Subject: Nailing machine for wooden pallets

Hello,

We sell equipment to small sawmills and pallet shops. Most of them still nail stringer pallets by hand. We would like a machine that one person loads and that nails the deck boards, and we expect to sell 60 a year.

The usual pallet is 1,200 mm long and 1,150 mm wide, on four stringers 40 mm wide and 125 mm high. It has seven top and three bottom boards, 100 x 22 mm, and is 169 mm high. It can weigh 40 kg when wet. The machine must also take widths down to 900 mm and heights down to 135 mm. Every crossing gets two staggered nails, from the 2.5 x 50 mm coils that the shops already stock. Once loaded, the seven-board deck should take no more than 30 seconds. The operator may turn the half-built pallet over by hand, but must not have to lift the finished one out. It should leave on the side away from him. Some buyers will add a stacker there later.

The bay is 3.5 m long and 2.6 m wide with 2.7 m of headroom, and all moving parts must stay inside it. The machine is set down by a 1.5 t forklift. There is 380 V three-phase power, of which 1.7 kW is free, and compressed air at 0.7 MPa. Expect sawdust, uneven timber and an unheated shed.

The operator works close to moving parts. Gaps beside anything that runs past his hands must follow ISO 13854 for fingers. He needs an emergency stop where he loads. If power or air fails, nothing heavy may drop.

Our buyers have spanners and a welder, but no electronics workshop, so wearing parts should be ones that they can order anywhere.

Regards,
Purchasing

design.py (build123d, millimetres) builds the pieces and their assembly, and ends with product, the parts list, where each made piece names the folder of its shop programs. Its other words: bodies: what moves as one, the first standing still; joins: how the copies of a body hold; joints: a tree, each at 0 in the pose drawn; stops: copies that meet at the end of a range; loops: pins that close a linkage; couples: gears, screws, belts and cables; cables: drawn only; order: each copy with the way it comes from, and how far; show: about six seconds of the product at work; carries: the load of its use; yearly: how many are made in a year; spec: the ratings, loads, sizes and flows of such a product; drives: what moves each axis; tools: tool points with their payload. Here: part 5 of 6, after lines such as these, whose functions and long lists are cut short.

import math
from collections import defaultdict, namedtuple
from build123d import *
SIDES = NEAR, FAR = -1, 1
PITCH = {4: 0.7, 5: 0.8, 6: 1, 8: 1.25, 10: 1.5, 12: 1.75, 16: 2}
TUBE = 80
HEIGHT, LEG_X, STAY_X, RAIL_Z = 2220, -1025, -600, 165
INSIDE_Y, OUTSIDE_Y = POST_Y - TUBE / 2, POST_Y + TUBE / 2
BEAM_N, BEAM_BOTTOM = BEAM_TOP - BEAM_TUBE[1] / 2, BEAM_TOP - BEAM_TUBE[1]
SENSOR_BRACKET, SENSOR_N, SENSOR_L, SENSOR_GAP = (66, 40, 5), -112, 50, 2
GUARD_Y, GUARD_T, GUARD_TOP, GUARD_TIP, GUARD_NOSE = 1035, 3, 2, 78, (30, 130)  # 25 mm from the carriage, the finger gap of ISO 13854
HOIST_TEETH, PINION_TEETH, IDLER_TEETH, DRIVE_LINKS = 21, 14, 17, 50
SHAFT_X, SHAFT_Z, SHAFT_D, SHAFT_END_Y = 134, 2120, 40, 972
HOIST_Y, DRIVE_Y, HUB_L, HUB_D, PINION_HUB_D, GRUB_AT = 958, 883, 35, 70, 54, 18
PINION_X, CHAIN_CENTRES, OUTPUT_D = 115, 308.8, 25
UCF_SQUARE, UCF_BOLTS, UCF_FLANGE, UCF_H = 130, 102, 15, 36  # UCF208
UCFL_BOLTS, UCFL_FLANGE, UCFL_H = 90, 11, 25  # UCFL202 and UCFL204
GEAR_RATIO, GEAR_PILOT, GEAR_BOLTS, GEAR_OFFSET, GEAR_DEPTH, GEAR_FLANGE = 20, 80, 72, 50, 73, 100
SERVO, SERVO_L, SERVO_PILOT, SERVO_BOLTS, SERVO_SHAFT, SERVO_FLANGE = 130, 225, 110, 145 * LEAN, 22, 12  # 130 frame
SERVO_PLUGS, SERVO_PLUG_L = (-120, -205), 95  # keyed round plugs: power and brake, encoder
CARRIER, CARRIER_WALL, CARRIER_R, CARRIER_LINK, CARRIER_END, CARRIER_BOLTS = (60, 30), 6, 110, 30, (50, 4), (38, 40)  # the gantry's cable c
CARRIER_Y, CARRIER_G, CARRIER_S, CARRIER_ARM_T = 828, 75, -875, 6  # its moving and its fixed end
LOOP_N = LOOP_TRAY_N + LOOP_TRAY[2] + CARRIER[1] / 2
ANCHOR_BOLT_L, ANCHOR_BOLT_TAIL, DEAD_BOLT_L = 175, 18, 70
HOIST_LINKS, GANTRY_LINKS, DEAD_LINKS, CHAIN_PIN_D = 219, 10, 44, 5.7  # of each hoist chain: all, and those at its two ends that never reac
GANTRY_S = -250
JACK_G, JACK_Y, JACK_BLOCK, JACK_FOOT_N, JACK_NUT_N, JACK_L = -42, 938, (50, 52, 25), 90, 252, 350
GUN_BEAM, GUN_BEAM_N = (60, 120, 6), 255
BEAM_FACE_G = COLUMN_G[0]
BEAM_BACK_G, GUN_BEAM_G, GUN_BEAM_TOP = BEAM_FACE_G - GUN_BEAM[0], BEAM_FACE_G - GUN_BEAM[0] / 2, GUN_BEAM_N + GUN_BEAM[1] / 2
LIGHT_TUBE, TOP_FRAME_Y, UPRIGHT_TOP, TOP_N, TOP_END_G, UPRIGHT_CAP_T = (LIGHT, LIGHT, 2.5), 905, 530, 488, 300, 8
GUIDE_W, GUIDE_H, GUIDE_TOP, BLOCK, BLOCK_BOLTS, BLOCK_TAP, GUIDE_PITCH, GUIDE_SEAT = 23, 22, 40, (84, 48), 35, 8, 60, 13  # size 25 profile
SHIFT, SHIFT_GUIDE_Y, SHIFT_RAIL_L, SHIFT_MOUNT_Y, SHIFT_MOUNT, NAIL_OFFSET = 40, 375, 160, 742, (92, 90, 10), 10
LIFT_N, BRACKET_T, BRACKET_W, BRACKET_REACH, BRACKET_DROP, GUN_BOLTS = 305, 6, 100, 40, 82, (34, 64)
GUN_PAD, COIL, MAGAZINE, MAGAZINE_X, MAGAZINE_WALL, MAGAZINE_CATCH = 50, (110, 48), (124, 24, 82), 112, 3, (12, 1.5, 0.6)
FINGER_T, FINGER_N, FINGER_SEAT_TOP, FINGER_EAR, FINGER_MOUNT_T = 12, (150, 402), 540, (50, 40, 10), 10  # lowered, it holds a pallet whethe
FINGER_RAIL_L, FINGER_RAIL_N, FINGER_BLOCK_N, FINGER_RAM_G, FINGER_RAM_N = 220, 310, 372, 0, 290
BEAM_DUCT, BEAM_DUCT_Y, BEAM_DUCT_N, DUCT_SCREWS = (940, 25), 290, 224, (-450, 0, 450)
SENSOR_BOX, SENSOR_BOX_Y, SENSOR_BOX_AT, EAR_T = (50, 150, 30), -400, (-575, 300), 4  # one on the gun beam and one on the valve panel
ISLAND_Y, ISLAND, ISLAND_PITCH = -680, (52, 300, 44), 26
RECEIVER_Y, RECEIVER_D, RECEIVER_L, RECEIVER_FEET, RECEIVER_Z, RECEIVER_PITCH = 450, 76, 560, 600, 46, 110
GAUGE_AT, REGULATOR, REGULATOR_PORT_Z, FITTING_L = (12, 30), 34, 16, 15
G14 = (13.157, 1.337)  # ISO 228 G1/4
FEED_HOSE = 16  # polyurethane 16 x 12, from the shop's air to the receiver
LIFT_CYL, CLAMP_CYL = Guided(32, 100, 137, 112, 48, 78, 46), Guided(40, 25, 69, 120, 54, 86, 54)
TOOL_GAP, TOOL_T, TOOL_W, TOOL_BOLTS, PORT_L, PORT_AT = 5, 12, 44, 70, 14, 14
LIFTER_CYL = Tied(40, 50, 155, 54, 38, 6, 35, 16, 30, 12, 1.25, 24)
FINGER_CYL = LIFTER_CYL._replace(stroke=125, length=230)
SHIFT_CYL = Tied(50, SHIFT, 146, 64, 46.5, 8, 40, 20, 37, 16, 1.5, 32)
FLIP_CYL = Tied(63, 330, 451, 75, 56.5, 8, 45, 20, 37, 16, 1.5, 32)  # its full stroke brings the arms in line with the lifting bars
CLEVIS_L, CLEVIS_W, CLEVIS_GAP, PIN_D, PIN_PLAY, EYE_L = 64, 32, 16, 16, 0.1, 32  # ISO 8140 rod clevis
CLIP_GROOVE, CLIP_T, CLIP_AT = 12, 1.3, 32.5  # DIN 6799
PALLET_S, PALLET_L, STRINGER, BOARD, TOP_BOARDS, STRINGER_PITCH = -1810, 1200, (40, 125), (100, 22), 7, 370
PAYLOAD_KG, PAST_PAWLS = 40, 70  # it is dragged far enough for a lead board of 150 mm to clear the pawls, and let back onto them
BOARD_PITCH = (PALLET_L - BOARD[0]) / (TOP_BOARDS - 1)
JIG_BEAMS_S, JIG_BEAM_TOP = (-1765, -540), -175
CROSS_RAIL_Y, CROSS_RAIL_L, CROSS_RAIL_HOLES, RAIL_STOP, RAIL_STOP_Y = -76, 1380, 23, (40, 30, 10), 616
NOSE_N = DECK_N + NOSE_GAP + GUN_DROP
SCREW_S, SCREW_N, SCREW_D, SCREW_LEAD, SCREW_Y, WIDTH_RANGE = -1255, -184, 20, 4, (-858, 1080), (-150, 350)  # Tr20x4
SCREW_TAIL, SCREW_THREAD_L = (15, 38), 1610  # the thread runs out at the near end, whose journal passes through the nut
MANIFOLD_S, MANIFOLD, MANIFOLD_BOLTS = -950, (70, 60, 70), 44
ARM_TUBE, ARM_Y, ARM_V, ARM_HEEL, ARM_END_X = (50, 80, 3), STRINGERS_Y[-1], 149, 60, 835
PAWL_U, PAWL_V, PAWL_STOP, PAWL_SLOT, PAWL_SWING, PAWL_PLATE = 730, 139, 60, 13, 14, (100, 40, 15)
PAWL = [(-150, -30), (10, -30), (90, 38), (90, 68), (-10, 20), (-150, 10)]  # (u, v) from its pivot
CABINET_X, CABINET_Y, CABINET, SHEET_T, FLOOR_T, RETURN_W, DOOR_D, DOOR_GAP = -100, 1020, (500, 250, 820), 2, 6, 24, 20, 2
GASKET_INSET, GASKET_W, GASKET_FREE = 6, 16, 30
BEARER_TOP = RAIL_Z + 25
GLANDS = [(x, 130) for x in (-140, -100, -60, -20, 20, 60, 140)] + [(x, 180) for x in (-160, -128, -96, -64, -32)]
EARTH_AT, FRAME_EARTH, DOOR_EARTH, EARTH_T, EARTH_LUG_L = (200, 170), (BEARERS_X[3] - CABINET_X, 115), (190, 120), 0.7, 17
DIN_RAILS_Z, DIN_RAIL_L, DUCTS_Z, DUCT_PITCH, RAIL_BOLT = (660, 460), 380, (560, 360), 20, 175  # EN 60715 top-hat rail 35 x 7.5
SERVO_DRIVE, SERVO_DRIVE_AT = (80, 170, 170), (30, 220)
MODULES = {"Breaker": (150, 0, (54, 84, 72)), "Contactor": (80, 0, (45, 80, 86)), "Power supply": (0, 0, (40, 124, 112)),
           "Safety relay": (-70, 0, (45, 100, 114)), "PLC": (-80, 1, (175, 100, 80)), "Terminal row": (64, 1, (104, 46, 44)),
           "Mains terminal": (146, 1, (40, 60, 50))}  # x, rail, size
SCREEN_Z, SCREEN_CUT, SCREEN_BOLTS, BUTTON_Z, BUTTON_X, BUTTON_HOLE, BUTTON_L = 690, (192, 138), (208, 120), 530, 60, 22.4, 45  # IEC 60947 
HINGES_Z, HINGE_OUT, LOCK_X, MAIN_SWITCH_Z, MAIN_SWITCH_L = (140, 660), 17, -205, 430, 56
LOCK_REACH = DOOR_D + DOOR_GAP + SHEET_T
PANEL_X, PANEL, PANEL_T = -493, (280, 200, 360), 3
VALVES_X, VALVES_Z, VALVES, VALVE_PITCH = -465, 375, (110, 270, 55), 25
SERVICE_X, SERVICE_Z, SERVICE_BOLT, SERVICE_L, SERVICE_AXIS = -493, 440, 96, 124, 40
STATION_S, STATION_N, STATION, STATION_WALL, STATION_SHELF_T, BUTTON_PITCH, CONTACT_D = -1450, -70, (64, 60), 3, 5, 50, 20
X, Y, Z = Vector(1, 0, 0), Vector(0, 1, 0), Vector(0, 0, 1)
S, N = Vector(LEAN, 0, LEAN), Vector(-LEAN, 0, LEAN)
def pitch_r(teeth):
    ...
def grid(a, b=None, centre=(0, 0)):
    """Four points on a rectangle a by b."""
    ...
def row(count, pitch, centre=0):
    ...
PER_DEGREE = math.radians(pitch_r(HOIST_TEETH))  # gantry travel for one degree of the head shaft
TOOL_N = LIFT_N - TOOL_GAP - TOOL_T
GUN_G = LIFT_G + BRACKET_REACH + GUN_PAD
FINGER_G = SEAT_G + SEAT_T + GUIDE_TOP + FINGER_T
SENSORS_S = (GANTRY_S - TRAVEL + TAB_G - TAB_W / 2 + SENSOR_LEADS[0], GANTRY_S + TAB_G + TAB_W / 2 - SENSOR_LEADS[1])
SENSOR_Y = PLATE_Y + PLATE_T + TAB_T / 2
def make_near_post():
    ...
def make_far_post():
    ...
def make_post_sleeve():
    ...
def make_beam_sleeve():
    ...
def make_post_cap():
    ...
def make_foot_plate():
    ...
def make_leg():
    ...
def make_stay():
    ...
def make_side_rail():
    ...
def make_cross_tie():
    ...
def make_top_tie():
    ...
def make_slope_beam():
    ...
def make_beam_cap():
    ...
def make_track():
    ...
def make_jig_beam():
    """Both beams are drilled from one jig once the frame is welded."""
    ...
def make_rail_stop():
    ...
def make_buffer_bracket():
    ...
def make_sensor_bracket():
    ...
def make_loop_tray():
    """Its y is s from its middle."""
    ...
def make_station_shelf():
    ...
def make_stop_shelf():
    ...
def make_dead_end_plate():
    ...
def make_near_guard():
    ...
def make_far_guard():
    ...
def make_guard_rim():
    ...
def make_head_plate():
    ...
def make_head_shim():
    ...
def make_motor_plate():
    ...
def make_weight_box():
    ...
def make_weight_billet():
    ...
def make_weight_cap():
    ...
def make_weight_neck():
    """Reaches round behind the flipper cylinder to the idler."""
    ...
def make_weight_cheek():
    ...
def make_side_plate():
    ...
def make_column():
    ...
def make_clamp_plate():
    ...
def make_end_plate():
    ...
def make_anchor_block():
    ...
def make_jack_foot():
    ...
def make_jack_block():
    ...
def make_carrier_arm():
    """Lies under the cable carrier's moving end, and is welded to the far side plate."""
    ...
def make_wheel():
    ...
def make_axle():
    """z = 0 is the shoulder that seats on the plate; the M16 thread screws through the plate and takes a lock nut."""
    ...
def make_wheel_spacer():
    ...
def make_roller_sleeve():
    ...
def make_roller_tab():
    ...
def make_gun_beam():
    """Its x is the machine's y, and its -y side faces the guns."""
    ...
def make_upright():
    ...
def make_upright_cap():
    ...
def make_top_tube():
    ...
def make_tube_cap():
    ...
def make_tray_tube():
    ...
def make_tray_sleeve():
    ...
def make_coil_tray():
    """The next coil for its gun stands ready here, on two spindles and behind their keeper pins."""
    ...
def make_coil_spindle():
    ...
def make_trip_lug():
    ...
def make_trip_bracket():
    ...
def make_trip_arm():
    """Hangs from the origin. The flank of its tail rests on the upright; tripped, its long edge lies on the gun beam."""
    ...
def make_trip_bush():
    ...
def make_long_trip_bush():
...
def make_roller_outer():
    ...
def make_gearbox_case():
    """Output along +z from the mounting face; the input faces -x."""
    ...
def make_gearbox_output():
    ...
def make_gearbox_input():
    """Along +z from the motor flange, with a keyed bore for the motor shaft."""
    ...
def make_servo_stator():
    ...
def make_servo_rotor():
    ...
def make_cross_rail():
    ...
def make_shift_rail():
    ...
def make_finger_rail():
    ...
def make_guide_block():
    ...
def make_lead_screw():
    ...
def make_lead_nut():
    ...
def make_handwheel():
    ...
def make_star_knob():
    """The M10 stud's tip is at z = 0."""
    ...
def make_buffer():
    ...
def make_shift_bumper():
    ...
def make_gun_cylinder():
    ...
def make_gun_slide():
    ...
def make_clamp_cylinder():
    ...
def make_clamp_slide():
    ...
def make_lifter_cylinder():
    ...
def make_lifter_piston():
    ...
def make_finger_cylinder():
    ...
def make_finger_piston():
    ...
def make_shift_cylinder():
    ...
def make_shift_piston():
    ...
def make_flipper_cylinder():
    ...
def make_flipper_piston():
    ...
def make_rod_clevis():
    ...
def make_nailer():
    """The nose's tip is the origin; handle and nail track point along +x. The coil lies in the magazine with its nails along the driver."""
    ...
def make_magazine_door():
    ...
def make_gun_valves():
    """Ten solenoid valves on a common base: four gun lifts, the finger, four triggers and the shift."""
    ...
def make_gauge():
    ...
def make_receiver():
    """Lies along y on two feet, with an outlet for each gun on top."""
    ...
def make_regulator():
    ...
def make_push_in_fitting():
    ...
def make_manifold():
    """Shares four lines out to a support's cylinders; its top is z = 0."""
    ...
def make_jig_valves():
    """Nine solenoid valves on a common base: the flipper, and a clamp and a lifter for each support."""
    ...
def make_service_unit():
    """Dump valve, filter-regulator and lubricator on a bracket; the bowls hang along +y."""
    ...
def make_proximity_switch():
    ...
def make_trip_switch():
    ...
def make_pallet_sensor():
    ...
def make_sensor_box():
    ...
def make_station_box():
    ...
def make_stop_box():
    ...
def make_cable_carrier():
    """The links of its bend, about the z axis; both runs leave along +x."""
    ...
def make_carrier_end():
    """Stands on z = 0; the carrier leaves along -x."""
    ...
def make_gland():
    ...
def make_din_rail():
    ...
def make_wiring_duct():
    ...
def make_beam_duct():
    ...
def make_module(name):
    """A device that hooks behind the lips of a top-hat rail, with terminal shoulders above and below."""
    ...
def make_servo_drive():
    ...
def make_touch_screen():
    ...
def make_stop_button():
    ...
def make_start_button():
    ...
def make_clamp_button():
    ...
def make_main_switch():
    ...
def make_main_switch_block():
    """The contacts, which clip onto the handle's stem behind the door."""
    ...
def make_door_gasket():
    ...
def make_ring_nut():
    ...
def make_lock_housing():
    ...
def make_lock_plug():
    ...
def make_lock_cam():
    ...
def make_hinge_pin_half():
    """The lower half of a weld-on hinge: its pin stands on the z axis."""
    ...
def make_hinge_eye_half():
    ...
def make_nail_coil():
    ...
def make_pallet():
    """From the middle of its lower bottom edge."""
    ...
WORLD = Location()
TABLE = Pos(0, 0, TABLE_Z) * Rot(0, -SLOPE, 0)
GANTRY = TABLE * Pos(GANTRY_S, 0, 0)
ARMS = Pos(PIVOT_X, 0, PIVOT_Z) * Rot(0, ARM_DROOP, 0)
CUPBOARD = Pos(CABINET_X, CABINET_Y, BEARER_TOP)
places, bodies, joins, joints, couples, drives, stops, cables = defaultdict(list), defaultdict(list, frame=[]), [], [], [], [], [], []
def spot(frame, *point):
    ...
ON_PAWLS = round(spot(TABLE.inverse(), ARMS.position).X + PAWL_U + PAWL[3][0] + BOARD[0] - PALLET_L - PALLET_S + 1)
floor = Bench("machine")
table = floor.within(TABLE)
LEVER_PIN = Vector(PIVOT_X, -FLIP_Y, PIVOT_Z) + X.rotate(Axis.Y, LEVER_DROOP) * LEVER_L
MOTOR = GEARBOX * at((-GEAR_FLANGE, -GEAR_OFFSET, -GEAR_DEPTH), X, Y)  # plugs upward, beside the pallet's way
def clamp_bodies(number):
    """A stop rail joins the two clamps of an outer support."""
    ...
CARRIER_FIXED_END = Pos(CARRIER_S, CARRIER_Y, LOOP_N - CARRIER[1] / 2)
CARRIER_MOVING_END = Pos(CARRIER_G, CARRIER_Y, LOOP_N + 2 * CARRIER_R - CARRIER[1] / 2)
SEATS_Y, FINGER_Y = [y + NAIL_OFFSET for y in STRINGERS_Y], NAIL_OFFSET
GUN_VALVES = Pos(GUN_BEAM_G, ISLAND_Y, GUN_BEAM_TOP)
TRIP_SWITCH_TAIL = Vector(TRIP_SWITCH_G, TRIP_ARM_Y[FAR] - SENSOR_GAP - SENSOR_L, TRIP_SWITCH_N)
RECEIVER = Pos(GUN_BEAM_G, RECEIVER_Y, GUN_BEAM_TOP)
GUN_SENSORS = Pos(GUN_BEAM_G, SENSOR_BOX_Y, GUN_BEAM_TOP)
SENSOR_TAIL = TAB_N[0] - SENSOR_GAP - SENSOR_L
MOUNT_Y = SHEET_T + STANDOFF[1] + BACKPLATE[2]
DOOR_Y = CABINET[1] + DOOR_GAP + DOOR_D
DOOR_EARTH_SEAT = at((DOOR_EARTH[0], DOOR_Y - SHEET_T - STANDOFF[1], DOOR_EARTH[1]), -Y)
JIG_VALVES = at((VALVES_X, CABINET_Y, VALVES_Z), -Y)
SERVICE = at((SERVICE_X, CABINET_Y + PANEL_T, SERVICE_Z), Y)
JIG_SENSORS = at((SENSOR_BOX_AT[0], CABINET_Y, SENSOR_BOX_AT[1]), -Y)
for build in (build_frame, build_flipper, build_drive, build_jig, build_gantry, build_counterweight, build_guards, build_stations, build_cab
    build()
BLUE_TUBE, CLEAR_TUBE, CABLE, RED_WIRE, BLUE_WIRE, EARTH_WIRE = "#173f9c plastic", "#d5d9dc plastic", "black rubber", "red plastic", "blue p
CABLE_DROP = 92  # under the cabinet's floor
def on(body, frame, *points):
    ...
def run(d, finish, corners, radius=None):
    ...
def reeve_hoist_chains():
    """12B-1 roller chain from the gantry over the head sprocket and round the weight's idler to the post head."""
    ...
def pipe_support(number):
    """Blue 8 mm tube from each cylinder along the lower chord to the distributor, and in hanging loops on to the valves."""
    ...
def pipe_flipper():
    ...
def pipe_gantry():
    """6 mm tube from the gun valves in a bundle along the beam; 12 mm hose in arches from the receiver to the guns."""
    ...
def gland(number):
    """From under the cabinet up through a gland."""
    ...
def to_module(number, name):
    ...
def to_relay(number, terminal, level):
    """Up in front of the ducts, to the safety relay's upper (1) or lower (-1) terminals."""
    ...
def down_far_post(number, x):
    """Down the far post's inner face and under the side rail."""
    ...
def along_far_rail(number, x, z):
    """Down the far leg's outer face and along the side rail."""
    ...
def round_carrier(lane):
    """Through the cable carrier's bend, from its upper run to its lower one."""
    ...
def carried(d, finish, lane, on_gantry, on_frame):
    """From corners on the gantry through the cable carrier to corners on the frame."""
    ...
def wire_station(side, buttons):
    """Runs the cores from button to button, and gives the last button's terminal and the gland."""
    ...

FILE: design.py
def wire_machine():
    s, n = JIG_BEAMS_S[1] + TUBE / 2 + 10, JIG_BEAM_TOP - 20
    for number, z, d, x in ((4, SERVO_PLUGS[0], 10, -10), (5, SERVO_PLUGS[1], 7, 6)):
        plug, lane = spot(TABLE.inverse() * MOTOR, SERVO_PLUG_L, 0, z), 14 * (5 - number)
        top = plug.Z + 24 + lane
        across = on("frame", TABLE, plug, (plug.X, plug.Y, top), (s + 180 - lane, plug.Y, top), (s, plug.Y, n + lane), (s, INSIDE_Y - 8, n + lane))
        drive = on("frame", CUPBOARD, (*GLANDS[number], SERVO_DRIVE_AT[1] - SERVO_DRIVE[1] / 2))
        run(d, CABLE, across + down_far_post(number, x) + gland(number)[:1] + drive)

    (near_contact, near), (far_contact, far) = wire_station(NEAR, 1), wire_station(FAR, 3)
    run(6, CABLE, on("frame", TABLE, near_contact, near - X * 35, (s, near.Y, near.Z), (s, near.Y, n - 12), (s, INSIDE_Y - 8, n - 12)) + down_far_post(10, 16) + to_relay(10, 0, 1))
    down = on("frame", TABLE, far_contact, far + X * 35, far - X * 60, (far.X - 90, GUARD_Y + 8, BEAM_BOTTOM - 30))
    run(7, CABLE, down + along_far_rail(9, LEG_X + 15, 150) + to_relay(9, 1, 1))

    low, outer = BEARER_TOP - CABLE_DROP, OUTSIDE_Y + 5
    for number, s, way in ((2, SENSORS_S[0], on("frame", WORLD, (LEG_X - 10, outer, 540)) + along_far_rail(2, LEG_X, 140)),
                           (3, SENSORS_S[1], on("frame", WORLD, (0, outer, 1530), (0, outer, 320), (CABINET_X + GLANDS[3][0], outer, 240), (CABINET_X + GLANDS[3][0], outer, low)))):
        run(5, CABLE, on("frame", TABLE, (s, SENSOR_Y, SENSOR_TAIL), (s, SENSOR_Y, SENSOR_TAIL - 35)) + way + to_module(number, "PLC"))

    plug = spot(JIG_VALVES, VALVES[0] / 2 - 20, 10 - VALVES[1] / 2, 14)
    run(8, CABLE, on("frame", WORLD, plug, (CABINET_X + GLANDS[1][0], plug.Y, plug.Z), (CABINET_X + GLANDS[1][0], plug.Y, low)) + to_module(1, "PLC"))
    plug = spot(JIG_SENSORS, 16, -SENSOR_BOX[1] / 2, 20)
    run(8, CABLE, on("frame", WORLD, plug, (plug.X, plug.Y, low + 12), (CABINET_X + GLANDS[11][0], plug.Y, low + 12)) + to_module(11, "PLC"))
    coil, outside = spot(SERVICE, 0, 24, SERVICE_AXIS), CABINET_Y + PANEL[1] + 20
    run(4, CABLE, on("frame", WORLD, coil, (coil.X, coil.Y, 220), (coil.X, outside, 220), (coil.X, outside, low)) + to_relay(8, 0, -1))  # dump valve

    for lane in row(2, 24):
        ends = [[body, spot(end, 0, lane, CARRIER[1] / 2), S * way] for body, end, way in (("gantry", GANTRY * CARRIER_MOVING_END, -1), ("frame", TABLE * CARRIER_FIXED_END, 1))]
        cables.append({"d": 22, "finish": "black plastic", "through": [ends[0], *round_carrier(lane), ends[1]]})

    def to_post(lane, turn):
        return on("frame", TABLE, (turn, CARRIER_Y + lane, LOOP_N), (turn + 60, INSIDE_Y - 20, -250))

    valves, box = spot(GUN_VALVES, 16, ISLAND[1] / 2, 20), [spot(GUN_SENSORS, 16, y, 20) for y in row(2, SENSOR_BOX[1])]
    cables.append({"d": 8, "finish": CABLE, "through": [["gantry", spot(GANTRY, end), Y] for end in (valves, box[0])]})
    front, back, under, turn, y = BEAM_FACE_G + 8, BEAM_BACK_G - 13, GUN_BEAM_N - GUN_BEAM[1] / 2 - 12, CARRIER_G + 100, CARRIER_Y - 7
    mouth, end = row(2, BEAM_DUCT[0], BEAM_DUCT_Y)
    in_duct = on("gantry", GANTRY, box[1], box[1] + Y * 30, (front, box[1].Y + 70, box[1].Z), (front, box[1].Y + 70, under), (back, mouth - 50, under), (back, mouth - 20, BEAM_DUCT_N),
                 (back, end + 15, BEAM_DUCT_N), (back, y, under), (turn, y, under))
    carried(8, CABLE, y - CARRIER_Y, in_duct, to_post(y - CARRIER_Y, -680) + down_far_post(0, -24) + to_module(0, "PLC"))
    switch, y, over = TRIP_SWITCH_TAIL, CARRIER_Y - 14, GUN_BEAM_TOP + 12
    carried(5, CABLE, y - CARRIER_Y, on("gantry", GANTRY, switch, (switch.X, y, switch.Z), (BEAM_BACK_G - 20, y, over), (turn, y, over)),
            to_post(y - CARRIER_Y, -700) + down_far_post(7, 26) + to_relay(7, 2, 1))

    y, edge, tank = CARRIER_Y + 7, PANEL_X - PANEL[0] / 2 - 30, spot(RECEIVER, 0, RECEIVER_L / 2 + 8, RECEIVER_Z)
    outlet, inlet = spot(SERVICE, -SERVICE_L / 2, 0, SERVICE_AXIS), spot(SERVICE, SERVICE_L / 2, 0, SERVICE_AXIS)
    down = on("frame", TABLE, (-745, y, LOOP_N), (-745, y, -260), (-1170, y, -260)) + on("frame", WORLD, (edge, y, outlet.Z + 10), (edge, outlet.Y, outlet.Z + 10), outlet + Z * 10)
    carried(FEED_HOSE, BLUE_TUBE, y - CARRIER_Y, on("gantry", GANTRY, tank, (tank.X, y, tank.Z), (turn, y, tank.Z)), down)
    supply = spot(JIG_VALVES, 20 - VALVES[0] / 2, VALVES[1] / 2 - 10, 13)
    run(12, BLUE_TUBE, on("frame", WORLD, outlet - Z * 10, (edge - 25, outlet.Y, outlet.Z - 10), (edge - 25, supply.Y, supply.Z), supply))
    bend = inlet + X * 68
    run(FEED_HOSE, BLUE_TUBE, on("frame", WORLD, inlet, bend, bend + Y * 260, *[(bend.X, bend.Y + out, FEED_HOSE / 2) for out in (260, 350)]))  # shop air
    x, y = GLANDS[6]
    run(10, CABLE, on("frame", CUPBOARD, (x, y + 260, 5 - BEARER_TOP), (x, y, 5 - BEARER_TOP)) + to_module(6, "Mains terminal")[1:])


def wire_cabinet():
    def terminal(name, x, duct):
        _, rail, (_, h, _) = MODULES[name]
        return x, DIN_RAILS_Z[rail] + math.copysign(h / 2, DUCTS_Z[duct] - DIN_RAILS_Z[rail])

    def link(d, finish, depth, a, b, ducts):
        """From terminal to terminal, by way of one duct or both."""
        end = DIN_RAIL_L / 2 + 22
        middle = [(end, DUCTS_Z[duct]) for duct in ducts] if len(ducts) > 1 else []
        run(d, finish, on("frame", CUPBOARD, *[(x, MOUNT_Y + depth, z) for x, z in (a, (a[0], DUCTS_Z[ducts[0]]), *middle, (b[0], DUCTS_Z[ducts[-1]]), b)]), 4 * d)

    drive_top = SERVO_DRIVE_AT[1] + SERVO_DRIVE[1] / 2
    link(4, RED_WIRE, 24, terminal("Breaker", 140, 0), terminal("Contactor", 100, 0), [0])
    link(4, RED_WIRE, 30, terminal("Breaker", 160, 0), terminal("Power supply", 0, 0), [0])
    link(4, RED_WIRE, 36, terminal("Contactor", 80, 0), (40, drive_top), [0, 1])
    link(3, BLUE_WIRE, 18, terminal("Power supply", 0, 0), terminal("PLC", -40, 0), [0])
    link(3, BLUE_WIRE, 23, terminal("Power supply", 0, 0), terminal("Safety relay", -60, 0), [0])
    link(3, BLUE_WIRE, 42, terminal("Safety relay", -60, 0), terminal("Contactor", 60, 0), [0])
    link(3, BLUE_WIRE, 18, terminal("Safety relay", -80, 0), terminal("PLC", -120, 0), [0])  # switched 24 V for the valve outputs
    link(4, CABLE, 30, terminal("Safety relay", -80, 0), terminal("PLC", -140, 0), [0])  # the relay's state, and the station's clamp and start cores
    link(4, CABLE, 46, terminal("Safety relay", -80, 0), (0, drive_top), [0, 1])  # both channels of safe torque off
    link(3, BLUE_WIRE, 28, terminal("Safety relay", -60, 0), (60, drive_top), [0, 1])  # switched 24 V for the brake
    link(3, BLUE_WIRE, 15, terminal("Power supply", 0, 0), (40, drive_top), [0, 1])
    link(4, CABLE, 40, terminal("PLC", -40, 1), (20, drive_top), [1])
    x, z = terminal("Mains terminal", 160, 1)
    for lane, point in ((MOUNT_Y + 14, FRAME_EARTH), (MOUNT_Y + 20, EARTH_AT)):
        earth = Vector(*point, FLOOR_T + 3)
        run(3, EARTH_WIRE, on("frame", CUPBOARD, (x, lane, z), (x, lane, earth.Z), (earth.X, earth.Y - 40, earth.Z), earth - Y * EARTH_LUG_L))
    lug = spot(DOOR_EARTH_SEAT, 0, -EARTH_LUG_L, 3)
    run(3, EARTH_WIRE, on("frame", CUPBOARD, (x, MOUNT_Y + 26, z), (x, MOUNT_Y + 26, 150), (lug.X, 150, 40)) + on("door", CUPBOARD, lug - Z * 50, lug))

    door, fold, slack = DOOR_Y - MAIN_SWITCH_L - 26, CABINET[0] / 2 - RETURN_W - 25, 120
    leads = ((4, -BUTTON_X, BUTTON_L, BUTTON_Z, "Safety relay"), (4, BUTTON_X, BUTTON_L, BUTTON_Z, "PLC"), (4, 0, 32, SCREEN_Z, "PLC"),
             (7, 0, MAIN_SWITCH_L, MAIN_SWITCH_Z - 12, "Mains terminal"), (7, 0, MAIN_SWITCH_L, MAIN_SWITCH_Z + 12, "Breaker"))
    for number, (d, x, y, z, name) in enumerate(leads):
        centre, rail, (_, h, depth) = MODULES[name]
        end, level = Vector(centre + 16 * (number % 3), MOUNT_Y + 0.7 * depth, DIN_RAILS_Z[rail] + 0.39 * h * (1 if rail else -1)), DUCTS_Z[0] + 8 * number
        run(d, CABLE, on("door", CUPBOARD, (x, DOOR_Y - y, z), (x, door, z), (fold, door, level), (fold, door, level - slack))
            + on("frame", CUPBOARD, (fold, 145, level - slack), (fold, 145, level), (end.X, 155, end.Z), end))


for lay in (reeve_hoist_chains, pipe_flipper, pipe_gantry, wire_machine, wire_cabinet):
    lay()
for support in (1, 2, 3, 4):
    pipe_support(support)


def copies(name, piece):
    return [place * piece for place in places[name]]


if __name__ == "__main__":
    assembly = Compound(children=[
        *copies("Near post", make_near_post()),  # Near post
        *copies("Post sleeve", make_post_sleeve()),  # Post sleeve
        *copies("Foot plate", make_foot_plate()),  # Foot plate
        *copies("Post cap", make_post_cap()),  # Post cap
        *copies("Pivot housing", make_pivot_housing()),  # Pivot housing
        *copies("Dead-end plate", make_dead_end_plate()),  # Dead-end plate
        *copies("Buffer bracket", make_buffer_bracket()),  # Buffer bracket
        *copies("Side rail", make_side_rail()),  # Side rail
        *copies("Leg", make_leg()),  # Leg
        *copies("Slope beam", make_slope_beam()),  # Slope beam
        *copies("Beam sleeve", make_beam_sleeve()),  # Beam sleeve
        *copies("Beam cap", make_beam_cap()),  # Beam cap
        *copies("Track", make_track()),  # Track
        *copies("Far post", make_far_post()),  # Far post
        *copies("Stay", make_stay()),  # Stay
        *copies("Stop shelf", make_stop_shelf()),  # Stop shelf
        *copies("Sensor bracket", make_sensor_bracket()),  # Sensor bracket
        *copies("Loop tray", make_loop_tray()),  # Loop tray
        *copies("Bearer", make_bearer()),  # Bearer
        *copies("Cross tie", make_cross_tie()),  # Cross tie
        *copies("Jig beam", make_jig_beam()),  # Jig beam
        *copies("Rail stop", make_rail_stop()),  # Rail stop
        *copies("Buffer", make_buffer()),  # Buffer
        *copies("Washer M12", make_washer(12)),  # Washer M12
        *copies("Hex bolt M12x20", make_hex_bolt(12, 20)),  # Hex bolt M12x20
        *copies("Torque tube", make_torque_tube()),  # Torque tube
        *copies("Flipper lever", make_flipper_lever()),  # Flipper lever
        *copies("Arm cradle", make_arm_cradle()),  # Arm cradle
        *copies("Flipper arm", make_flipper_arm()),  # Flipper arm
        *copies("Arm toe", make_arm_toe()),  # Arm toe
        *copies("Arm ramp", make_arm_ramp()),  # Arm ramp
        *copies("Near guide", make_near_guide()),  # Near guide
        *copies("Pawl plate", make_pawl_plate()),  # Pawl plate
        *copies("Guide shoe", make_guide_shoe()),  # Guide shoe
        *copies("Guide post", make_guide_post()),  # Guide post
        *copies("Take-up lug", make_take_up_lug()),  # Take-up lug
        *copies("Set screw M8x50", make_set_screw(8, 50)),  # Set screw M8x50
        *copies("Pawl", make_pawl()),  # Pawl
        *copies("Trip bush", make_trip_bush()),  # Trip bush
        *copies("Washer M8", make_washer(8)),  # Washer M8
        *copies("Cap screw M8x20", make_cap_screw(8, 20)),  # Cap screw M8x20
        *copies("Cradle cap", make_cradle_cap()),  # Cradle cap
        *copies("Cap screw M12x65", make_cap_screw(12, 65)),  # Cap screw M12x65
        *copies("Far guide", make_far_guide()),  # Far guide
        *copies("Pallet sensor", make_pallet_sensor()),  # Pallet sensor
        *copies("Pivot bush", make_pivot_bush()),  # Pivot bush
        *copies("Stub axle", make_stub_axle()),  # Stub axle
        *copies("Hex bolt M10x75", make_hex_bolt(10, 75)),  # Hex bolt M10x75
        *copies("Lock nut M10", make_lock_nut(10)),  # Lock nut M10
        *copies("Cylinder bracket", make_cylinder_bracket()),  # Cylinder bracket
        *copies("Cylinder shelf", make_cylinder_shelf()),  # Cylinder shelf
        *copies("Cylinder lug", make_cylinder_lug()),  # Cylinder lug
        *copies("Hex bolt M12x100", make_hex_bolt(12, 100)),  # Hex bolt M12x100
        *copies("Flipper cylinder", make_flipper_cylinder()),  # Flipper cylinder
        *copies("Flipper piston", make_flipper_piston()),  # Flipper piston
        *copies("Clevis nut", make_clevis_nut()),  # Clevis nut
        *copies("Rod clevis", make_rod_clevis()),  # Rod clevis
        *copies("Clevis pin", make_clevis_pin()),  # Clevis pin
        *copies("E-clip", make_e_clip()),  # E-clip
        *copies("Top tie", make_top_tie()),  # Top tie
        *copies("Head plate", make_head_plate()),  # Head plate
        *copies("Shaft bearing", make_shaft_bearing()),  # Shaft bearing
        *copies("Shaft bearing ring", make_shaft_bearing_ring()),  # Shaft bearing ring
        *copies("Cap screw M12x30", make_cap_screw(12, 30)),  # Cap screw M12x30
        *copies("Head shim", make_head_shim()),  # Head shim
        *copies("Head shaft", make_head_shaft()),  # Head shaft
        *copies("Set screw M6x6", make_set_screw(6, 6)),  # Set screw M6x6
        *copies("Shaft key", make_shaft_key()),  # Shaft key
        *copies("Head sprocket", make_head_sprocket()),  # Head sprocket
        *copies("Set screw M8x12", make_set_screw(8, 12)),  # Set screw M8x12
        *copies("Gearbox case", make_gearbox_case()),  # Gearbox case
        *copies("Gearbox output", make_gearbox_output()),  # Gearbox output
        *copies("Gearbox input", make_gearbox_input()),  # Gearbox input
        *copies("Servo stator", make_servo_stator()),  # Servo stator
        *copies("Servo rotor", make_servo_rotor()),  # Servo rotor
        *copies("Cap screw M8x25", make_cap_screw(8, 25)),  # Cap screw M8x25
        *copies("Motor plate", make_motor_plate()),  # Motor plate
        *copies("Heavy washer", make_heavy_washer()),  # Heavy washer
        *copies("Hex bolt M8x30", make_hex_bolt(8, 30)),  # Hex bolt M8x30
        *copies("Pinion key", make_pinion_key()),  # Pinion key
        *copies("Pinion", make_pinion()),  # Pinion
        *copies("Set screw M6x12", make_set_screw(6, 12)),  # Set screw M6x12
        *copies("Drive chain", make_drive_chain()),  # Drive chain
        *copies("Cross rail", make_cross_rail()),  # Cross rail
        *copies("Cap screw M6x20", make_cap_screw(6, 20)),  # Cap screw M6x20
        *copies("Guide block", make_guide_block()),  # Guide block
        *copies("Top chord", make_top_chord()),  # Top chord
        *copies("Strut", make_strut()),  # Strut
        *copies("Low chord", make_low_chord()),  # Low chord
        *copies("Seat bar", make_seat_bar()),  # Seat bar
        *copies("Heel plate", make_heel_plate()),  # Heel plate
        *copies("Stringer pad", make_stringer_pad()),  # Stringer pad
        *copies("Stringer rest", make_stringer_rest()),  # Stringer rest
        *copies("Clamp shelf", make_clamp_shelf()),  # Clamp shelf
        *copies("Lifter plate", make_lifter_plate()),  # Lifter plate
        *copies("Nut plate", make_nut_plate()),  # Nut plate
        *copies("Cap screw M8x12", make_cap_screw(8, 12)),  # Cap screw M8x12
        *copies("Lead nut", make_lead_nut()),  # Lead nut
        *copies("Manifold", make_manifold()),  # Manifold
        *copies("Cap screw M6x12", make_cap_screw(6, 12)),  # Cap screw M6x12
        *copies("Lifter cylinder", make_lifter_cylinder()),  # Lifter cylinder
        *copies("Lifter piston", make_lifter_piston()),  # Lifter piston
        *copies("Rod nut", make_rod_nut()),  # Rod nut
        *copies("Short push rod", make_short_push_rod()),  # Short push rod
        *copies("Long push rod", make_long_push_rod()),  # Long push rod
        *copies("Lifting bar", make_lifting_bar()),  # Lifting bar
        *copies("Sunk screw M8x35", make_sunk_screw(8, 35)),  # Sunk screw M8x35

        *copies("Clamp cylinder", make_clamp_cylinder()),  # Clamp cylinder
        *copies("Clamp slide", make_clamp_slide()),  # Clamp slide
        *copies("Cap screw M6x65", make_cap_screw(6, 65)),  # Cap screw M6x65
        *copies("Stop rail", make_stop_rail()),  # Stop rail
        *copies("Slot nut", make_slot_nut()),  # Slot nut
        *copies("Rail packer", make_rail_packer()),  # Rail packer
        *copies("Outer jaw", make_outer_jaw()),  # Outer jaw
        *copies("Board stop", make_board_stop()),  # Board stop
        *copies("Button screw M6x12", make_button_screw(6, 12)),  # Button screw M6x12
        *copies("Sunk screw M6x16", make_sunk_screw(6, 16)),  # Sunk screw M6x16
        *copies("Sunk screw M6x18", make_sunk_screw(6, 18)),  # Sunk screw M6x18
        *copies("Inner jaw", make_inner_jaw()),  # Inner jaw
        *copies("Star knob", make_star_knob()),  # Star knob
        *copies("Tail bearing", make_tail_bearing()),  # Tail bearing
        *copies("Tail bearing ring", make_tail_bearing_ring()),  # Tail bearing ring
        *copies("Screw bearing", make_screw_bearing()),  # Screw bearing
        *copies("Screw bearing ring", make_screw_bearing_ring()),  # Screw bearing ring
        *copies("Washer M10", make_washer(10)),  # Washer M10
        *copies("Hex bolt M10x110", make_hex_bolt(10, 110)),  # Hex bolt M10x110
        *copies("Lead screw", make_lead_screw()),  # Lead screw
        *copies("Gun beam", make_gun_beam()),  # Gun beam
        *copies("Shift mount", make_shift_mount()),  # Shift mount
        *copies("Stroke lug", make_stroke_lug()),  # Stroke lug
        *copies("Trip bracket", make_trip_bracket()),  # Trip bracket
        *copies("Upright", make_upright()),  # Upright
        *copies("Upright cap", make_upright_cap()),  # Upright cap
        *copies("Trip lug", make_trip_lug()),  # Trip lug
        *copies("Top tube", make_top_tube()),  # Top tube
        *copies("Tube cap", make_tube_cap()),  # Tube cap
        *copies("End plate", make_end_plate()),  # End plate
        *copies("Jack block", make_jack_block()),  # Jack block
        *copies("Tray tube", make_tray_tube()),  # Tray tube
        *copies("Tray sleeve", make_tray_sleeve()),  # Tray sleeve
        *copies("Side plate", make_side_plate()),  # Side plate
        *copies("Column", make_column()),  # Column
        *copies("Jack foot", make_jack_foot()),  # Jack foot
        *copies("Anchor block", make_anchor_block()),  # Anchor block
        *copies("Carrier arm", make_carrier_arm()),  # Carrier arm
        *copies("Wheel", make_wheel()),  # Wheel
        *copies("Wheel bearing outer", make_wheel_bearing_outer()),  # Wheel bearing outer
        *copies("Wheel bearing inner", make_wheel_bearing_inner()),  # Wheel bearing inner
        *copies("Circlip", make_circlip()),  # Circlip
        *copies("Axle", make_axle()),  # Axle
        *copies("Wheel spacer", make_wheel_spacer()),  # Wheel spacer
        *copies("Gauge shim", make_gauge_shim()),  # Gauge shim
        *copies("Thin nut M16", make_thin_nut(16)),  # Thin nut M16
        *copies("Jack screw", make_jack_screw()),  # Jack screw
        *copies("Nut M16", make_nut(16)),  # Nut M16
        *copies("Gantry anchor", make_gantry_anchor()),  # Gantry anchor
        *copies("Nut M12", make_nut(12)),  # Nut M12
        *copies("Clamp plate", make_clamp_plate()),  # Clamp plate
        *copies("Hex bolt M12x40", make_hex_bolt(12, 40)),  # Hex bolt M12x40
        *copies("Shift rail", make_shift_rail()),  # Shift rail
        *copies("Shift cylinder", make_shift_cylinder()),  # Shift cylinder
        *copies("Shift piston", make_shift_piston()),  # Shift piston
        *copies("Shift bar", make_shift_bar()),  # Shift bar
        *copies("Shift bumper", make_shift_bumper()),  # Shift bumper
        *copies("Gun seat", make_gun_seat()),  # Gun seat
        *copies("Seat claw", make_seat_claw()),  # Seat claw
        *copies("Hex bolt M8x40", make_hex_bolt(8, 40)),  # Hex bolt M8x40
        *copies("Gun cylinder", make_gun_cylinder()),  # Gun cylinder
        *copies("Gun slide", make_gun_slide()),  # Gun slide
        *copies("Cap screw M6x60", make_cap_screw(6, 60)),  # Cap screw M6x60
        *copies("Nailer", make_nailer()),  # Nailer
        *copies("Magazine door", make_magazine_door()),  # Magazine door
        *copies("Gun bracket", make_gun_bracket()),  # Gun bracket
        *copies("Gun shoe", make_gun_shoe()),  # Gun shoe
        *copies("Cap screw M6x16", make_cap_screw(6, 16)),  # Cap screw M6x16
        *copies("Drag finger", make_drag_finger()),  # Drag finger
        *copies("Finger ear", make_finger_ear()),  # Finger ear
        *copies("Finger seat", make_finger_seat()),  # Finger seat
        *copies("Finger mount", make_finger_mount()),  # Finger mount
        *copies("Finger rail", make_finger_rail()),  # Finger rail
        *copies("Finger cylinder", make_finger_cylinder()),  # Finger cylinder
        *copies("Finger piston", make_finger_piston()),  # Finger piston
        *copies("Hex bolt M12x70", make_hex_bolt(12, 70)),  # Hex bolt M12x70
        *copies("Coil tray", make_coil_tray()),  # Coil tray
        *copies("Hex bolt M8x55", make_hex_bolt(8, 55)),  # Hex bolt M8x55
        *copies("Lock nut M8", make_lock_nut(8)),  # Lock nut M8
        *copies("Button screw M8x16", make_button_screw(8, 16)),  # Button screw M8x16
        *copies("Coil spindle", make_coil_spindle()),  # Coil spindle
        *copies("Keeper pin", make_keeper_pin()),  # Keeper pin
        *copies("Nail coil", make_nail_coil()),  # Nail coil
        *copies("Gun valves", make_gun_valves()),  # Gun valves
        *copies("Gauge", make_gauge()),  # Gauge
        *copies("Sensor box", make_sensor_box()),  # Sensor box
        *copies("Beam duct", make_beam_duct()),  # Beam duct
        *copies("Receiver", make_receiver()),  # Receiver
        *copies("Regulator", make_regulator()),  # Regulator
        *copies("Push-in fitting", make_push_in_fitting()),  # Push-in fitting
        *copies("Trip switch", make_trip_switch()),  # Trip switch
        *copies("Sensor nut", make_sensor_nut()),  # Sensor nut
        *copies("Trip bar", make_trip_bar()),  # Trip bar
        *copies("Trip arm", make_trip_arm()),  # Trip arm
        *copies("Long trip bush", make_long_trip_bush()),  # Long trip bush
        *copies("Roller outer", make_roller_outer()),  # Roller outer
        *copies("Roller inner", make_roller_inner()),  # Roller inner
        *copies("Roller sleeve", make_roller_sleeve()),  # Roller sleeve
        *copies("Roller tab", make_roller_tab()),  # Roller tab
        *copies("Hex bolt M10x25", make_hex_bolt(10, 25)),  # Hex bolt M10x25
        *copies("Carrier end", make_carrier_end()),  # Carrier end
        *copies("Cable carrier", make_cable_carrier()),  # Cable carrier
        *copies("Weight box", make_weight_box()),  # Weight box
        *copies("Weight billet", make_weight_billet()),  # Weight billet
        *copies("Weight cap", make_weight_cap()),  # Weight cap
        *copies("Weight neck", make_weight_neck()),  # Weight neck
        *copies("Weight cheek", make_weight_cheek()),  # Weight cheek
        *copies("Idler", make_idler()),  # Idler
        *copies("Idler race", make_idler_race()),  # Idler race
        *copies("Hex bolt M16x75", make_hex_bolt(16, 75)),  # Hex bolt M16x75
        *copies("Lock nut M16", make_lock_nut(16)),  # Lock nut M16
        *copies("Dead-end anchor", make_dead_end_anchor()),  # Dead-end anchor
        *copies("Hoist chain", make_hoist_chain()),  # Hoist chain
        *copies("Hoist chain end", make_hoist_chain_end()),  # Hoist chain end
        *copies("Proximity switch", make_proximity_switch()),  # Proximity switch
        *copies("Near guard", make_near_guard()),  # Near guard
        *copies("Guard rim", make_guard_rim()),  # Guard rim
        *copies("Button screw M6x10", make_button_screw(6, 10)),  # Button screw M6x10
        *copies("Far guard", make_far_guard()),  # Far guard
        *copies("Station shelf", make_station_shelf()),  # Station shelf
        *copies("Handwheel", make_handwheel()),  # Handwheel
        *copies("Stop box", make_stop_box()),  # Stop box
        *copies("Station box", make_station_box()),  # Station box
        *copies("Clamp button", make_clamp_button()),  # Clamp button
        *copies("Cabinet shell", make_cabinet_shell()),  # Cabinet shell
        *copies("Standoff", make_standoff()),  # Standoff
        *copies("Cabinet floor", make_cabinet_floor()),  # Cabinet floor
        *copies("Cabinet roof", make_cabinet_roof()),  # Cabinet roof
        *copies("Cabinet sill", make_cabinet_sill()),  # Cabinet sill
        *copies("Hinge pin half", make_hinge_pin_half()),  # Hinge pin half
        *copies("Tooth washer", make_tooth_washer()),  # Tooth washer
        *copies("Earth lug", make_earth_lug()),  # Earth lug
        *copies("Button screw M6x8", make_button_screw(6, 8)),  # Button screw M6x8
        *copies("Button screw M6x16", make_button_screw(6, 16)),  # Button screw M6x16
        *copies("Gland", make_gland()),  # Gland
        *copies("Backplate", make_backplate()),  # Backplate
        *copies("DIN rail", make_din_rail()),  # DIN rail
        *copies("Button screw M4x6", make_button_screw(4, 6)),  # Button screw M4x6
        *copies("Wiring duct", make_wiring_duct()),  # Wiring duct
        *copies("Breaker", make_module("Breaker")),  # Breaker
        *copies("Contactor", make_module("Contactor")),  # Contactor
        *copies("Power supply", make_module("Power supply")),  # Power supply
        *copies("Safety relay", make_module("Safety relay")),  # Safety relay
        *copies("PLC", make_module("PLC")),  # PLC
        *copies("Terminal row", make_module("Terminal row")),  # Terminal row
        *copies("Mains terminal", make_module("Mains terminal")),  # Mains terminal
        *copies("Servo drive", make_servo_drive()),  # Servo drive
        *copies("Button screw M4x8", make_button_screw(4, 8)),  # Button screw M4x8
        *copies("Cabinet door", make_cabinet_door()),  # Cabinet door
        *copies("Hinge eye half", make_hinge_eye_half()),  # Hinge eye half
        *copies("Door gasket", make_door_gasket()),  # Door gasket
        *copies("Touch screen", make_touch_screen()),  # Touch screen
        *copies("Stop button", make_stop_button()),  # Stop button
        *copies("Ring nut", make_ring_nut()),  # Ring nut
        *copies("Start button", make_start_button()),  # Start button
        *copies("Main switch", make_main_switch()),  # Main switch
        *copies("Main switch block", make_main_switch_block()),  # Main switch block
        *copies("Lock housing", make_lock_housing()),  # Lock housing
        *copies("Lock plug", make_lock_plug()),  # Lock plug
        *copies("Lock cam", make_lock_cam()),  # Lock cam
        *copies("Button screw M4x10", make_button_screw(4, 10)),  # Button screw M4x10
        *copies("Valve panel", make_valve_panel()),  # Valve panel
        *copies("Jig valves", make_jig_valves()),  # Jig valves
        *copies("Lock nut M6", make_lock_nut(6)),  # Lock nut M6
        *copies("Service unit", make_service_unit()),  # Service unit
        *copies("Pallet", make_pallet()),  # Pallet
    ])

BROWN, YELLOW, GREY = "#46342b paint", "#c2914a paint", "#76807a paint"
MILD, SHEET_STEEL, TURNING_STEEL = "mild steel S235", "steel DC01", "free-cutting steel 11SMnPb30"
MADE = [
    (MILD, BROWN, "Near post, Far post, Post cap, Foot plate, Leg, Side rail, Cross tie, Top tie, Slope beam, Beam cap, Jig beam, Buffer bracket, Sensor bracket, Dead-end plate, "
                  "Bearer, Pivot housing, Head plate, Motor plate, Weight box, Weight billet, Weight cap, Weight neck, Weight cheek, Side plate, Column, Clamp plate, End plate, "
                  "Anchor block, Jack foot, Jack block, Gun beam, Upright, Upright cap, Top tube, Tube cap, Tray tube, Trip lug, Shift mount, Seat bar, Top chord, Low chord, Strut, "
                  "Heel plate, Stringer pad, Clamp shelf, Lifter plate, Torque tube, Arm cradle, Flipper arm, Arm toe, Near guide, Guide shoe, Far guide, Cylinder bracket, "
                  "Cylinder shelf, Cylinder lug, Post sleeve, Beam sleeve, Tray sleeve, Cradle cap, Pawl plate, Pawl, Stroke lug, Trip bracket, Rail stop, Loop tray, "
                  "Stay, Stop shelf, Arm ramp, Guide post, Take-up lug, Stringer rest, Carrier arm"),
    ("structural steel S355", BROWN, "Track"),
    (MILD, YELLOW, "Near guard, Far guard, Guard rim, Roller tab, Coil tray, Trip arm, Flipper lever, Lifting bar, Drag finger, Finger ear, Station shelf"),
    (MILD, "zinc steel", "Shift bar, Gun seat, Seat claw, Gun bracket, Gun shoe, Finger seat, Finger mount, Head shim, Inner jaw, Outer jaw, Board stop, Nut plate, Backplate"),
    ("steel C45", "blackened steel", "Wheel, Axle"),
    ("steel C45", "steel", "Stub axle, Clevis pin, Trip bar"),
    (TURNING_STEEL, "zinc steel", "Wheel spacer, Roller sleeve, Coil spindle, Short push rod, Long push rod, Rail packer"),
    ("phosphor bronze", "bronze", "Pivot bush, Trip bush, Long trip bush"),
    ("aluminium 6063-T6", "aluminium", "Stop rail"),
    (SHEET_STEEL, GREY, "Cabinet shell, Cabinet roof, Cabinet sill, Cabinet door, Valve panel"),
    (MILD, GREY, "Cabinet floor, Standoff"),
]
STANDARDS = {"Hex bolt": "ISO4017", "Cap screw": "ISO4762", "Button screw": "ISO7380", "Sunk screw": "ISO10642", "Set screw": "ISO4026", "Nut": "ISO4032", "Thin nut": "ISO4035",
             "Lock nut": "ISO7040", "Washer": "ISO7089"}


def thread(d, start, run, male=False, pitch=None):
    return {"male": male, "d": d, "pitch": pitch or PITCH[d], "from": Vector(start), "to": Vector(start) + run}


def bought(name, finish, grams, threads=(), **more):
    return {"bought": name, "finish": finish, "grams": grams, **({"threads": list(threads)} if threads else {}), **more}


def guided_pair(body, slide, size, grams, extra, threads=()):
    name = f"guided air cylinder {size.bore} x {size.stroke} with ball bushings, flow-control fittings, {extra}"
    return {body: bought(name, "aluminium", grams[0], threads),
            slide: bought(name, "steel", grams[1], [thread(6, (0, y, TOOL_GAP + TOOL_T), -Z * (TOOL_T - 1)) for y in row(2, TOOL_BOLTS)])}


def tied_pair(barrel, piston, size, grams, extra, eye=False):
    name = f"air cylinder ISO 15552 {size.bore} x {size.stroke}, cushioned, with flow-control fittings, {'rear eye, ' * eye}{extra}"
    faces = [(0, -Z), (-size.length, Z)][: 2 - eye]
    return {barrel: bought(name, "aluminium", grams[0], [thread(size.screw, (x, y, z), way * 16) for z, way in faces for x, y in grid(size.bolts)]),
            piston: bought(name, "chrome", grams[1], [thread(size.thread, (0, 0, size.neck), Z * size.thread_l, True, size.pitch)])}


def housed_bearing(piece, name, bore, height, grams):
    return {piece: bought(name, "#23282b paint", grams[0]), f"{piece} ring": bought(name, "steel", grams[1], [thread(6, (bore / 2, 0, height + 7), X * 6.5)])}


def button_box_entry(buttons, grams):
    holes = [thread(22, (0, y, STATION[1]), -Z * 2 * STATION_WALL, pitch=1) for y in row(buttons, BUTTON_PITCH)]
    return bought(f"{buttons}-hole enclosure for 22 mm operators, IP65, with cable gland", "yellow plastic", grams, holes)


SERVO_NAME, GEARBOX_NAME = "AC servo motor 380 V 1.5 kW 2000 rpm with 24 V brake and absolute encoder", "hypoid servo gearbox 20:1, size 63"
IDLER_NAME, HINGE_NAME, LOCK_NAME = "idler sprocket 12B-1, 17 teeth, with sealed ball bearing", "weld-on lift-off hinge 80", "sealed quarter-turn cam lock with detent, for a double-bit key"
SWITCH_NAME = "lockable rotary isolator, 3-pole 400 V 20 A, 22 mm mounting, with terminal shrouds"
NAILER_NAME = "pneumatic coil nailer for 45 to 70 mm nails, with side-loading magazine and remote trigger"
HOIST_NAME = f"roller chain 12B-1, {HOIST_LINKS} links with two connecting links"
BOUGHT = {
    "Servo stator": bought(SERVO_NAME, "black paint", 7800),
    "Servo rotor": bought(SERVO_NAME, "steel", 3200),
    "Gearbox case": bought(GEARBOX_NAME, "#23282b paint", 6000, [*(thread(8, p, -Z * 16) for p in grid(GEAR_BOLTS)),
                                                                   *(thread(8, (-GEAR_FLANGE, y, z), X * 16) for y, z in grid(SERVO_BOLTS, centre=(-GEAR_OFFSET, -GEAR_DEPTH)))]),
    "Gearbox output": bought(GEARBOX_NAME, "steel", 1500),
    "Gearbox input": bought(GEARBOX_NAME, "steel", 650),
    "Head shaft": bought(f"keyed bright shaft C45, 40 h9 x {2 * SHAFT_END_Y}, keyway DIN 6885", "steel", 18300, material="steel C45"),
    "Head sprocket": bought("sprocket 12B-1, 21 hardened teeth, keyed bore 40", "blackened steel", 1500, [thread(8, (SHAFT_D / 2 + 3, 0, GRUB_AT), X * 12)]),
    "Pinion": bought("sprocket 12B-1, 14 hardened teeth, keyed bore 25", "blackened steel", 750, [thread(6, (OUTPUT_D / 2 + 3, 0, GRUB_AT), X * 11.5)]),
    "Idler": bought(IDLER_NAME, "blackened steel", 680),
    "Idler race": bought(IDLER_NAME, "steel", 80),
    "Drive chain": bought(f"roller chain 12B-1, {DRIVE_LINKS} links", "blackened steel", 1100),
    "Hoist chain": bought(HOIST_NAME, "blackened steel", 960),
    "Hoist chain end": bought(HOIST_NAME, "blackened steel", 220),
    "Gantry anchor": bought(f"chain anchor bolt M12 x {ANCHOR_BOLT_L}", "blackened steel", 165, [thread(12, (0, 0, -16), -Z * (ANCHOR_BOLT_L - 16), True)]),
    "Dead-end anchor": bought(f"chain anchor bolt M12 x {DEAD_BOLT_L}", "blackened steel", 75, [thread(12, (0, 0, -16), -Z * (DEAD_BOLT_L - 16), True)]),
    "Shaft key": bought("parallel key DIN 6885 A 12 x 8 x 32", "steel", 22),
    "Pinion key": bought("parallel key DIN 6885 A 8 x 7 x 32", "steel", 13),
    **housed_bearing("Shaft bearing", "flange bearing unit UCF208", SHAFT_D, UCF_H, (1400, 450)),
    **housed_bearing("Screw bearing", "flange bearing unit UCFL204", SCREW_D, UCFL_H, (330, 150)),
    **housed_bearing("Tail bearing", "flange bearing unit UCFL202", SCREW_TAIL[0], UCFL_H, (330, 160)),
    "Wheel bearing outer": {"bought": "BEARING 6004"},
    "Wheel bearing inner": {"bought": "BEARING 6004"},
    "Roller outer": {"bought": "BEARING 6204"},
    "Roller inner": {"bought": "BEARING 6204"},
    "Cross rail": bought(f"profile guide rail HGR25 x {CROSS_RAIL_L}", "steel", 4370),
    "Shift rail": bought(f"profile guide rail HGR25 x {SHIFT_RAIL_L}", "steel", 510),
    "Finger rail": bought(f"profile guide rail HGR25 x {FINGER_RAIL_L}", "steel", 700),
    "Guide block": bought("linear ball guide block HGH25CA with wipers", "steel", 510, [thread(6, (x, y, GUIDE_TOP), -Z * BLOCK_TAP) for x, y in grid(BLOCK_BOLTS)]),
    "Lead screw": bought("trapezoidal spindle Tr20x4, its ends machined to 15 and 20", "steel", 3900,
                         [thread(SCREW_D, (0, 0, SCREW_Y[0] + SCREW_TAIL[1]), Z * SCREW_THREAD_L, True, SCREW_LEAD)]),
    "Lead nut": bought("flanged bronze nut Tr20x4", "bronze", 320, [thread(SCREW_D, (0, 0, -30), Z * 40, pitch=SCREW_LEAD)], material="phosphor bronze"),
    "Handwheel": bought("handwheel 160 with handle, bore 20", "black plastic", 650, [thread(8, (SCREW_D / 2, 0, 12), X * 10)]),
    "Star knob": bought("star knob 50 with steel stud M10 x 40", "black plastic", 70, [thread(10, (0, 0, 0), Z * 40, True)]),
    "Buffer": bought("rubber buffer 30 x 20 with M8 stud", "black rubber", 25, [thread(8, (0, 0, 0), -Z * 10, True)]),
    "Shift bumper": bought("polyurethane bumper 30 x 15, 90 Shore A, with steel face and M6 stud", "black rubber", 30, [thread(6, (0, 0, 0), -Z * 10, True)]),
    "Gauge shim": bought("shim washers 17 x 30, four of 0.5", "steel", 8),
    "Keeper pin": bought("spring pin ISO 8752 5 x 50", "blackened steel", 5),
    "Jack screw": {"bought": f"ROD M16x{JACK_L}", "finish": "blackened steel"},
    "Rod nut": {"bought": "ISO4035 M12x1.25"},
    "Clevis nut": {"bought": "ISO4035 M16x1.5"},
    "Sensor nut": {"bought": "ISO4035 M12x1"},
    "E-clip": {"bought": f"DIN6799 {CLIP_GROOVE}"},
    "Circlip": bought("internal circlip DIN 472 42 x 1.75", "blackened steel", 6, material="spring steel", flexible=True),
    "Heavy washer": bought("heavy washer DIN 7349 8.4", "zinc steel", 9),
    "Tooth washer": bought("serrated lock washer DIN 6798 A 6.4", "zinc steel", 0.4),
    "Earth lug": bought("earth ring lug M6, 2.5 mm2", "tin", 1.2, material="copper"),
    "Push-in fitting": bought("push-in fitting G1/4 for 8 mm tube", "chrome", 18, [thread(G14[0], (0, 0, 0), -Z * 7, True, G14[1])]),
    "Slot nut": bought("T-slot nut M6, slot 8", "zinc steel", 13, [thread(6, (0, 0, -1), -Z * 7.5)]),
    **guided_pair("Gun cylinder", "Gun slide", LIFT_CYL, (1700, 1100), "two reed switches and a pilot check valve"),
    **guided_pair("Clamp cylinder", "Clamp slide", CLAMP_CYL, (1050, 850), "one reed switch",
                  [thread(8, (-CLAMP_CYL.height / 2, y, z), X * CLAMP_CYL.height) for z, y in guided_bolts(CLAMP_CYL)]),
    **tied_pair("Lifter cylinder", "Lifter piston", LIFTER_CYL, (700, 300), "one reed switch and a pilot check valve"),
    **tied_pair("Finger cylinder", "Finger piston", FINGER_CYL, (950, 420), "two reed switches and pilot check valves"),
    **tied_pair("Shift cylinder", "Shift piston", SHIFT_CYL, (950, 480), "non-magnetic piston"),
    **tied_pair("Flipper cylinder", "Flipper piston", FLIP_CYL, (2900, 1300), "two reed switches and pilot check valves", eye=True),
    "Rod clevis": bought("rod clevis ISO 8140 M16x1.5", "zinc steel", 290, [thread(16, (0, 0, 0), Z * CLEVIS_L / 2, pitch=1.5)]),
    "Nailer": bought(NAILER_NAME, "#2b2d2c paint", 3300, [thread(8, (-GUN_PAD, 0, TOOL_N - NOSE_N - z), X * 16) for z in GUN_BOLTS]),
    "Magazine door": bought(NAILER_NAME, "#8f8d7a plastic", 40),
    "Gun valves": bought("valve island, 10 solenoid valves 24 V 2.5 W, four with regulator plates, multipole plug", "aluminium", 2200,
                         [thread(10, (GAUGE_AT[0], -ISLAND[1] / 2, GAUGE_AT[1]), Y * 10, pitch=1)]),
    "Jig valves": bought("valve island, 9 solenoid valves 24 V 3 W, multipole plug", "#59625e paint", 3000),
    "Gauge": bought("pressure gauge 40, 1 MPa", "chrome", 60, [thread(10, (0, 0, 0), -Z * 8, True, 1)]),
    "Receiver": bought("air receiver 2 l, 1.6 MPa, with feet", "#cfcbb0 paint", 3600),
    "Regulator": bought("air regulator G1/4 with stud", "#8f8d7a paint", 180, [*(thread(G14[0], way * REGULATOR / 2 + Z * REGULATOR_PORT_Z, -way * 10, pitch=G14[1]) for way in (X, Y)),
                                                                               thread(8, (0, 0, 0), -Z * UPRIGHT_CAP_T, True)]),
    "Manifold": bought("four-circuit air distributor block with push-in ports", "#77766a paint", 620, [thread(6, (x, 0, 0), -Z * 12) for x in row(2, MANIFOLD_BOLTS)]),
    "Service unit": bought("air service unit G1/2: dump valve 24 V 3 W, filter-regulator, lubricator", "aluminium", 1700),
    "Proximity switch": bought("inductive proximity switch M12, 24 V, 4 mm", "chrome", 30, [thread(12, (0, 0, 0), Z * SENSOR_L, True, 1)]),
    "Trip switch": bought("inductive safety switch M12, 24 V, 4 mm, two channels", "chrome", 30, [thread(12, (0, 0, 0), Z * SENSOR_L, True, 1)]),
    "Pallet sensor": bought("diffuse photoelectric sensor M12, 24 V, 100 mm", "chrome", 30, [thread(12, (0, 0, 0), Z * SENSOR_L, True, 1)]),
    "Sensor box": bought("junction box with 20 M8 sockets and terminals for a multicore", "dark grey plastic", 300),
    "Station box": button_box_entry(3, 240),
    "Stop box": button_box_entry(1, 130),
    "Cable carrier": bought(f"cable carrier 48 x 23 inside, radius {CARRIER_R}, 45 links of {CARRIER_LINK}", "black plastic", 900),
    "Carrier end": bought("end bracket for the cable carrier, with strain relief", "black plastic", 30),
    "Gland": {"bought": "GLAND M16"},
    "DIN rail": bought(f"top-hat rail 35 x 7.5 x {DIN_RAIL_L}", "zinc steel", 140),
    "Wiring duct": bought(f"slotted wiring duct 40 x 50 x {DIN_RAIL_L}", "grey plastic", 110),
    "Beam duct": bought(f"slotted wiring duct 40 x {BEAM_DUCT[1]} x {BEAM_DUCT[0]}", "#b5b39c plastic", 200),
    "Breaker": bought("circuit breaker 3-pole 400 V C10", "white plastic", 330),
    "Contactor": bought("contactor 400 V 12 A, coil 24 V", "dark grey plastic", 480),
    "Power supply": bought("DIN rail power supply 400 V to 24 V 5 A, fused and short-circuit proof", "aluminium", 600),
    "Safety relay": bought("two-channel safety relay 24 V, six safety contacts", "yellow plastic", 320),
    "PLC": bought("PLC 24 V, 36 inputs, 24 transistor outputs", "dark grey plastic", 530),
    "Terminal row": bought("row of 20 three-level terminal blocks 1.5 mm2", "grey plastic", 260),
    "Mains terminal": bought("mains terminal block, 5 x 4 mm2, with screwed warning cover", "yellow plastic", 90),
    "Servo drive": bought("servo drive 380 V 1.5 kW with safe torque off and brake output", "black plastic", 1900),
    "Touch screen": bought("touch screen 7 inch 24 V", "black plastic", 600, [thread(4, p, Z * 7.5) for p in grid(*SCREEN_BOLTS)]),
    "Stop button": bought("emergency stop button 22 mm, two break contacts", "red plastic", 60, [thread(22, (0, 0, 0), -Z * 16, True, 1)]),
    "Start button": bought("push button 22 mm, one make contact", "green plastic", 40, [thread(22, (0, 0, 0), -Z * 16, True, 1)]),
    "Clamp button": bought("push button 22 mm, black, one make contact", "black plastic", 40, [thread(22, (0, 0, 0), -Z * 16, True, 1)]),
    "Main switch": bought(SWITCH_NAME, "red plastic", 40, [thread(22, (0, 0, 0), -Z * 16, True, 1)]),
    "Main switch block": bought(SWITCH_NAME, "dark grey plastic", 80),
    "Door gasket": bought(f"self-adhesive hollow EPDM sponge seal {GASKET_W} x {GASKET_FREE}", "black rubber", 150, material="foam"),
    "Ring nut": bought("panel nut M22x1", "black plastic", 4, [thread(22, (0, 0, 0), Z * 6, pitch=1)]),
    "Lock housing": bought(LOCK_NAME, "chrome", 40, [thread(22, (0, 0, 0), -Z * 16, True, 1)]),
    "Lock plug": bought(LOCK_NAME, "black paint", 50, [thread(4, (0, 0, -LOCK_REACH - 3.5), Z * 11.5)]),
    "Lock cam": bought("straight cam for a cabinet lock", "zinc steel", 22),
    "Hinge pin half": bought(HINGE_NAME, GREY, 95, material=MILD),
    "Hinge eye half": bought(HINGE_NAME, GREY, 60, material=MILD),
    "Nail coil": bought("coil of 250 wire-collated nails 2.5 x 50", "zinc steel", 520, prop=True),
    "Pallet": bought("four-stringer pallet 1200 x 1150", "pine", 25000, material="pine", prop=True),
}

pieces = {name: {"folder": name.lower().replace(" ", "_").replace("-", "_"), "material": material, "finish": finish} for material, finish, names in MADE for name in names.split(", ")}
pieces |= {name: {"bought": f"{STANDARDS[kind]} {size}"} for name in places for kind, _, size in [name.rpartition(" ")] if kind in STANDARDS and size[0] == "M"}


def gantry_at(travel):
    idler = math.degrees(travel / 2 / pitch_r(IDLER_TEETH))
    return {"head shaft": travel / PER_DEGREE, "near idler": idler, "far idler": idler}


def over_board(index):
    return PALLET_S + index * BOARD_PITCH + BOARD[0] / 2 - GANTRY_S - GUN_G


def drag(distance, pawl=0):
    return {**gantry_at(FINGER_MEETS + distance), "pallet.slide": distance, "near pawl": pawl, "far pawl": pawl}


FINGER_MEETS = PALLET_S - GANTRY_S - FINGER_G
AT_PAWLS = ON_PAWLS - BOARD[0] - 40
CLAMPS = [clamp for number in (1, 2, 3, 4) for clamp in clamp_bodies(number)]
PALLET_ON_ARMS = spot(ARMS, PAWL_U + PAWL[3][0] + BOARD[0] - PALLET_L / 2, 0, ARM_V + ARM_TUBE[1] / 2 + BOARD[1] + STRINGER[1] / 2)

product = {
    "name": "Inclined pallet nailing machine",
    "yearly": 60,
    "pieces": pieces | BOUGHT,
    "bodies": bodies,
    "joins": joins,
    "joints": joints,
    "stops": stops,
    "loops": [{"between": ["flipper rod", "flipper"], "at": LEVER_PIN, "axis": Y}],
    "couples": couples,
    "drives": drives,
    "tools": [{"on": "Drag finger-1", "at": spot(GANTRY, FINGER_G, FINGER_Y, FINGER_N[0]), "payload_kg": PAYLOAD_KG},
              {"on": "Flipper arm-1", "at": PALLET_ON_ARMS, "payload_kg": PAYLOAD_KG},  # both arms share it
              *({"on": f"Nailer-{number}", "at": spot(GANTRY, GUN_G, y, NOSE_N), "payload_kg": 0} for number, y in enumerate(SEATS_Y, 1))],
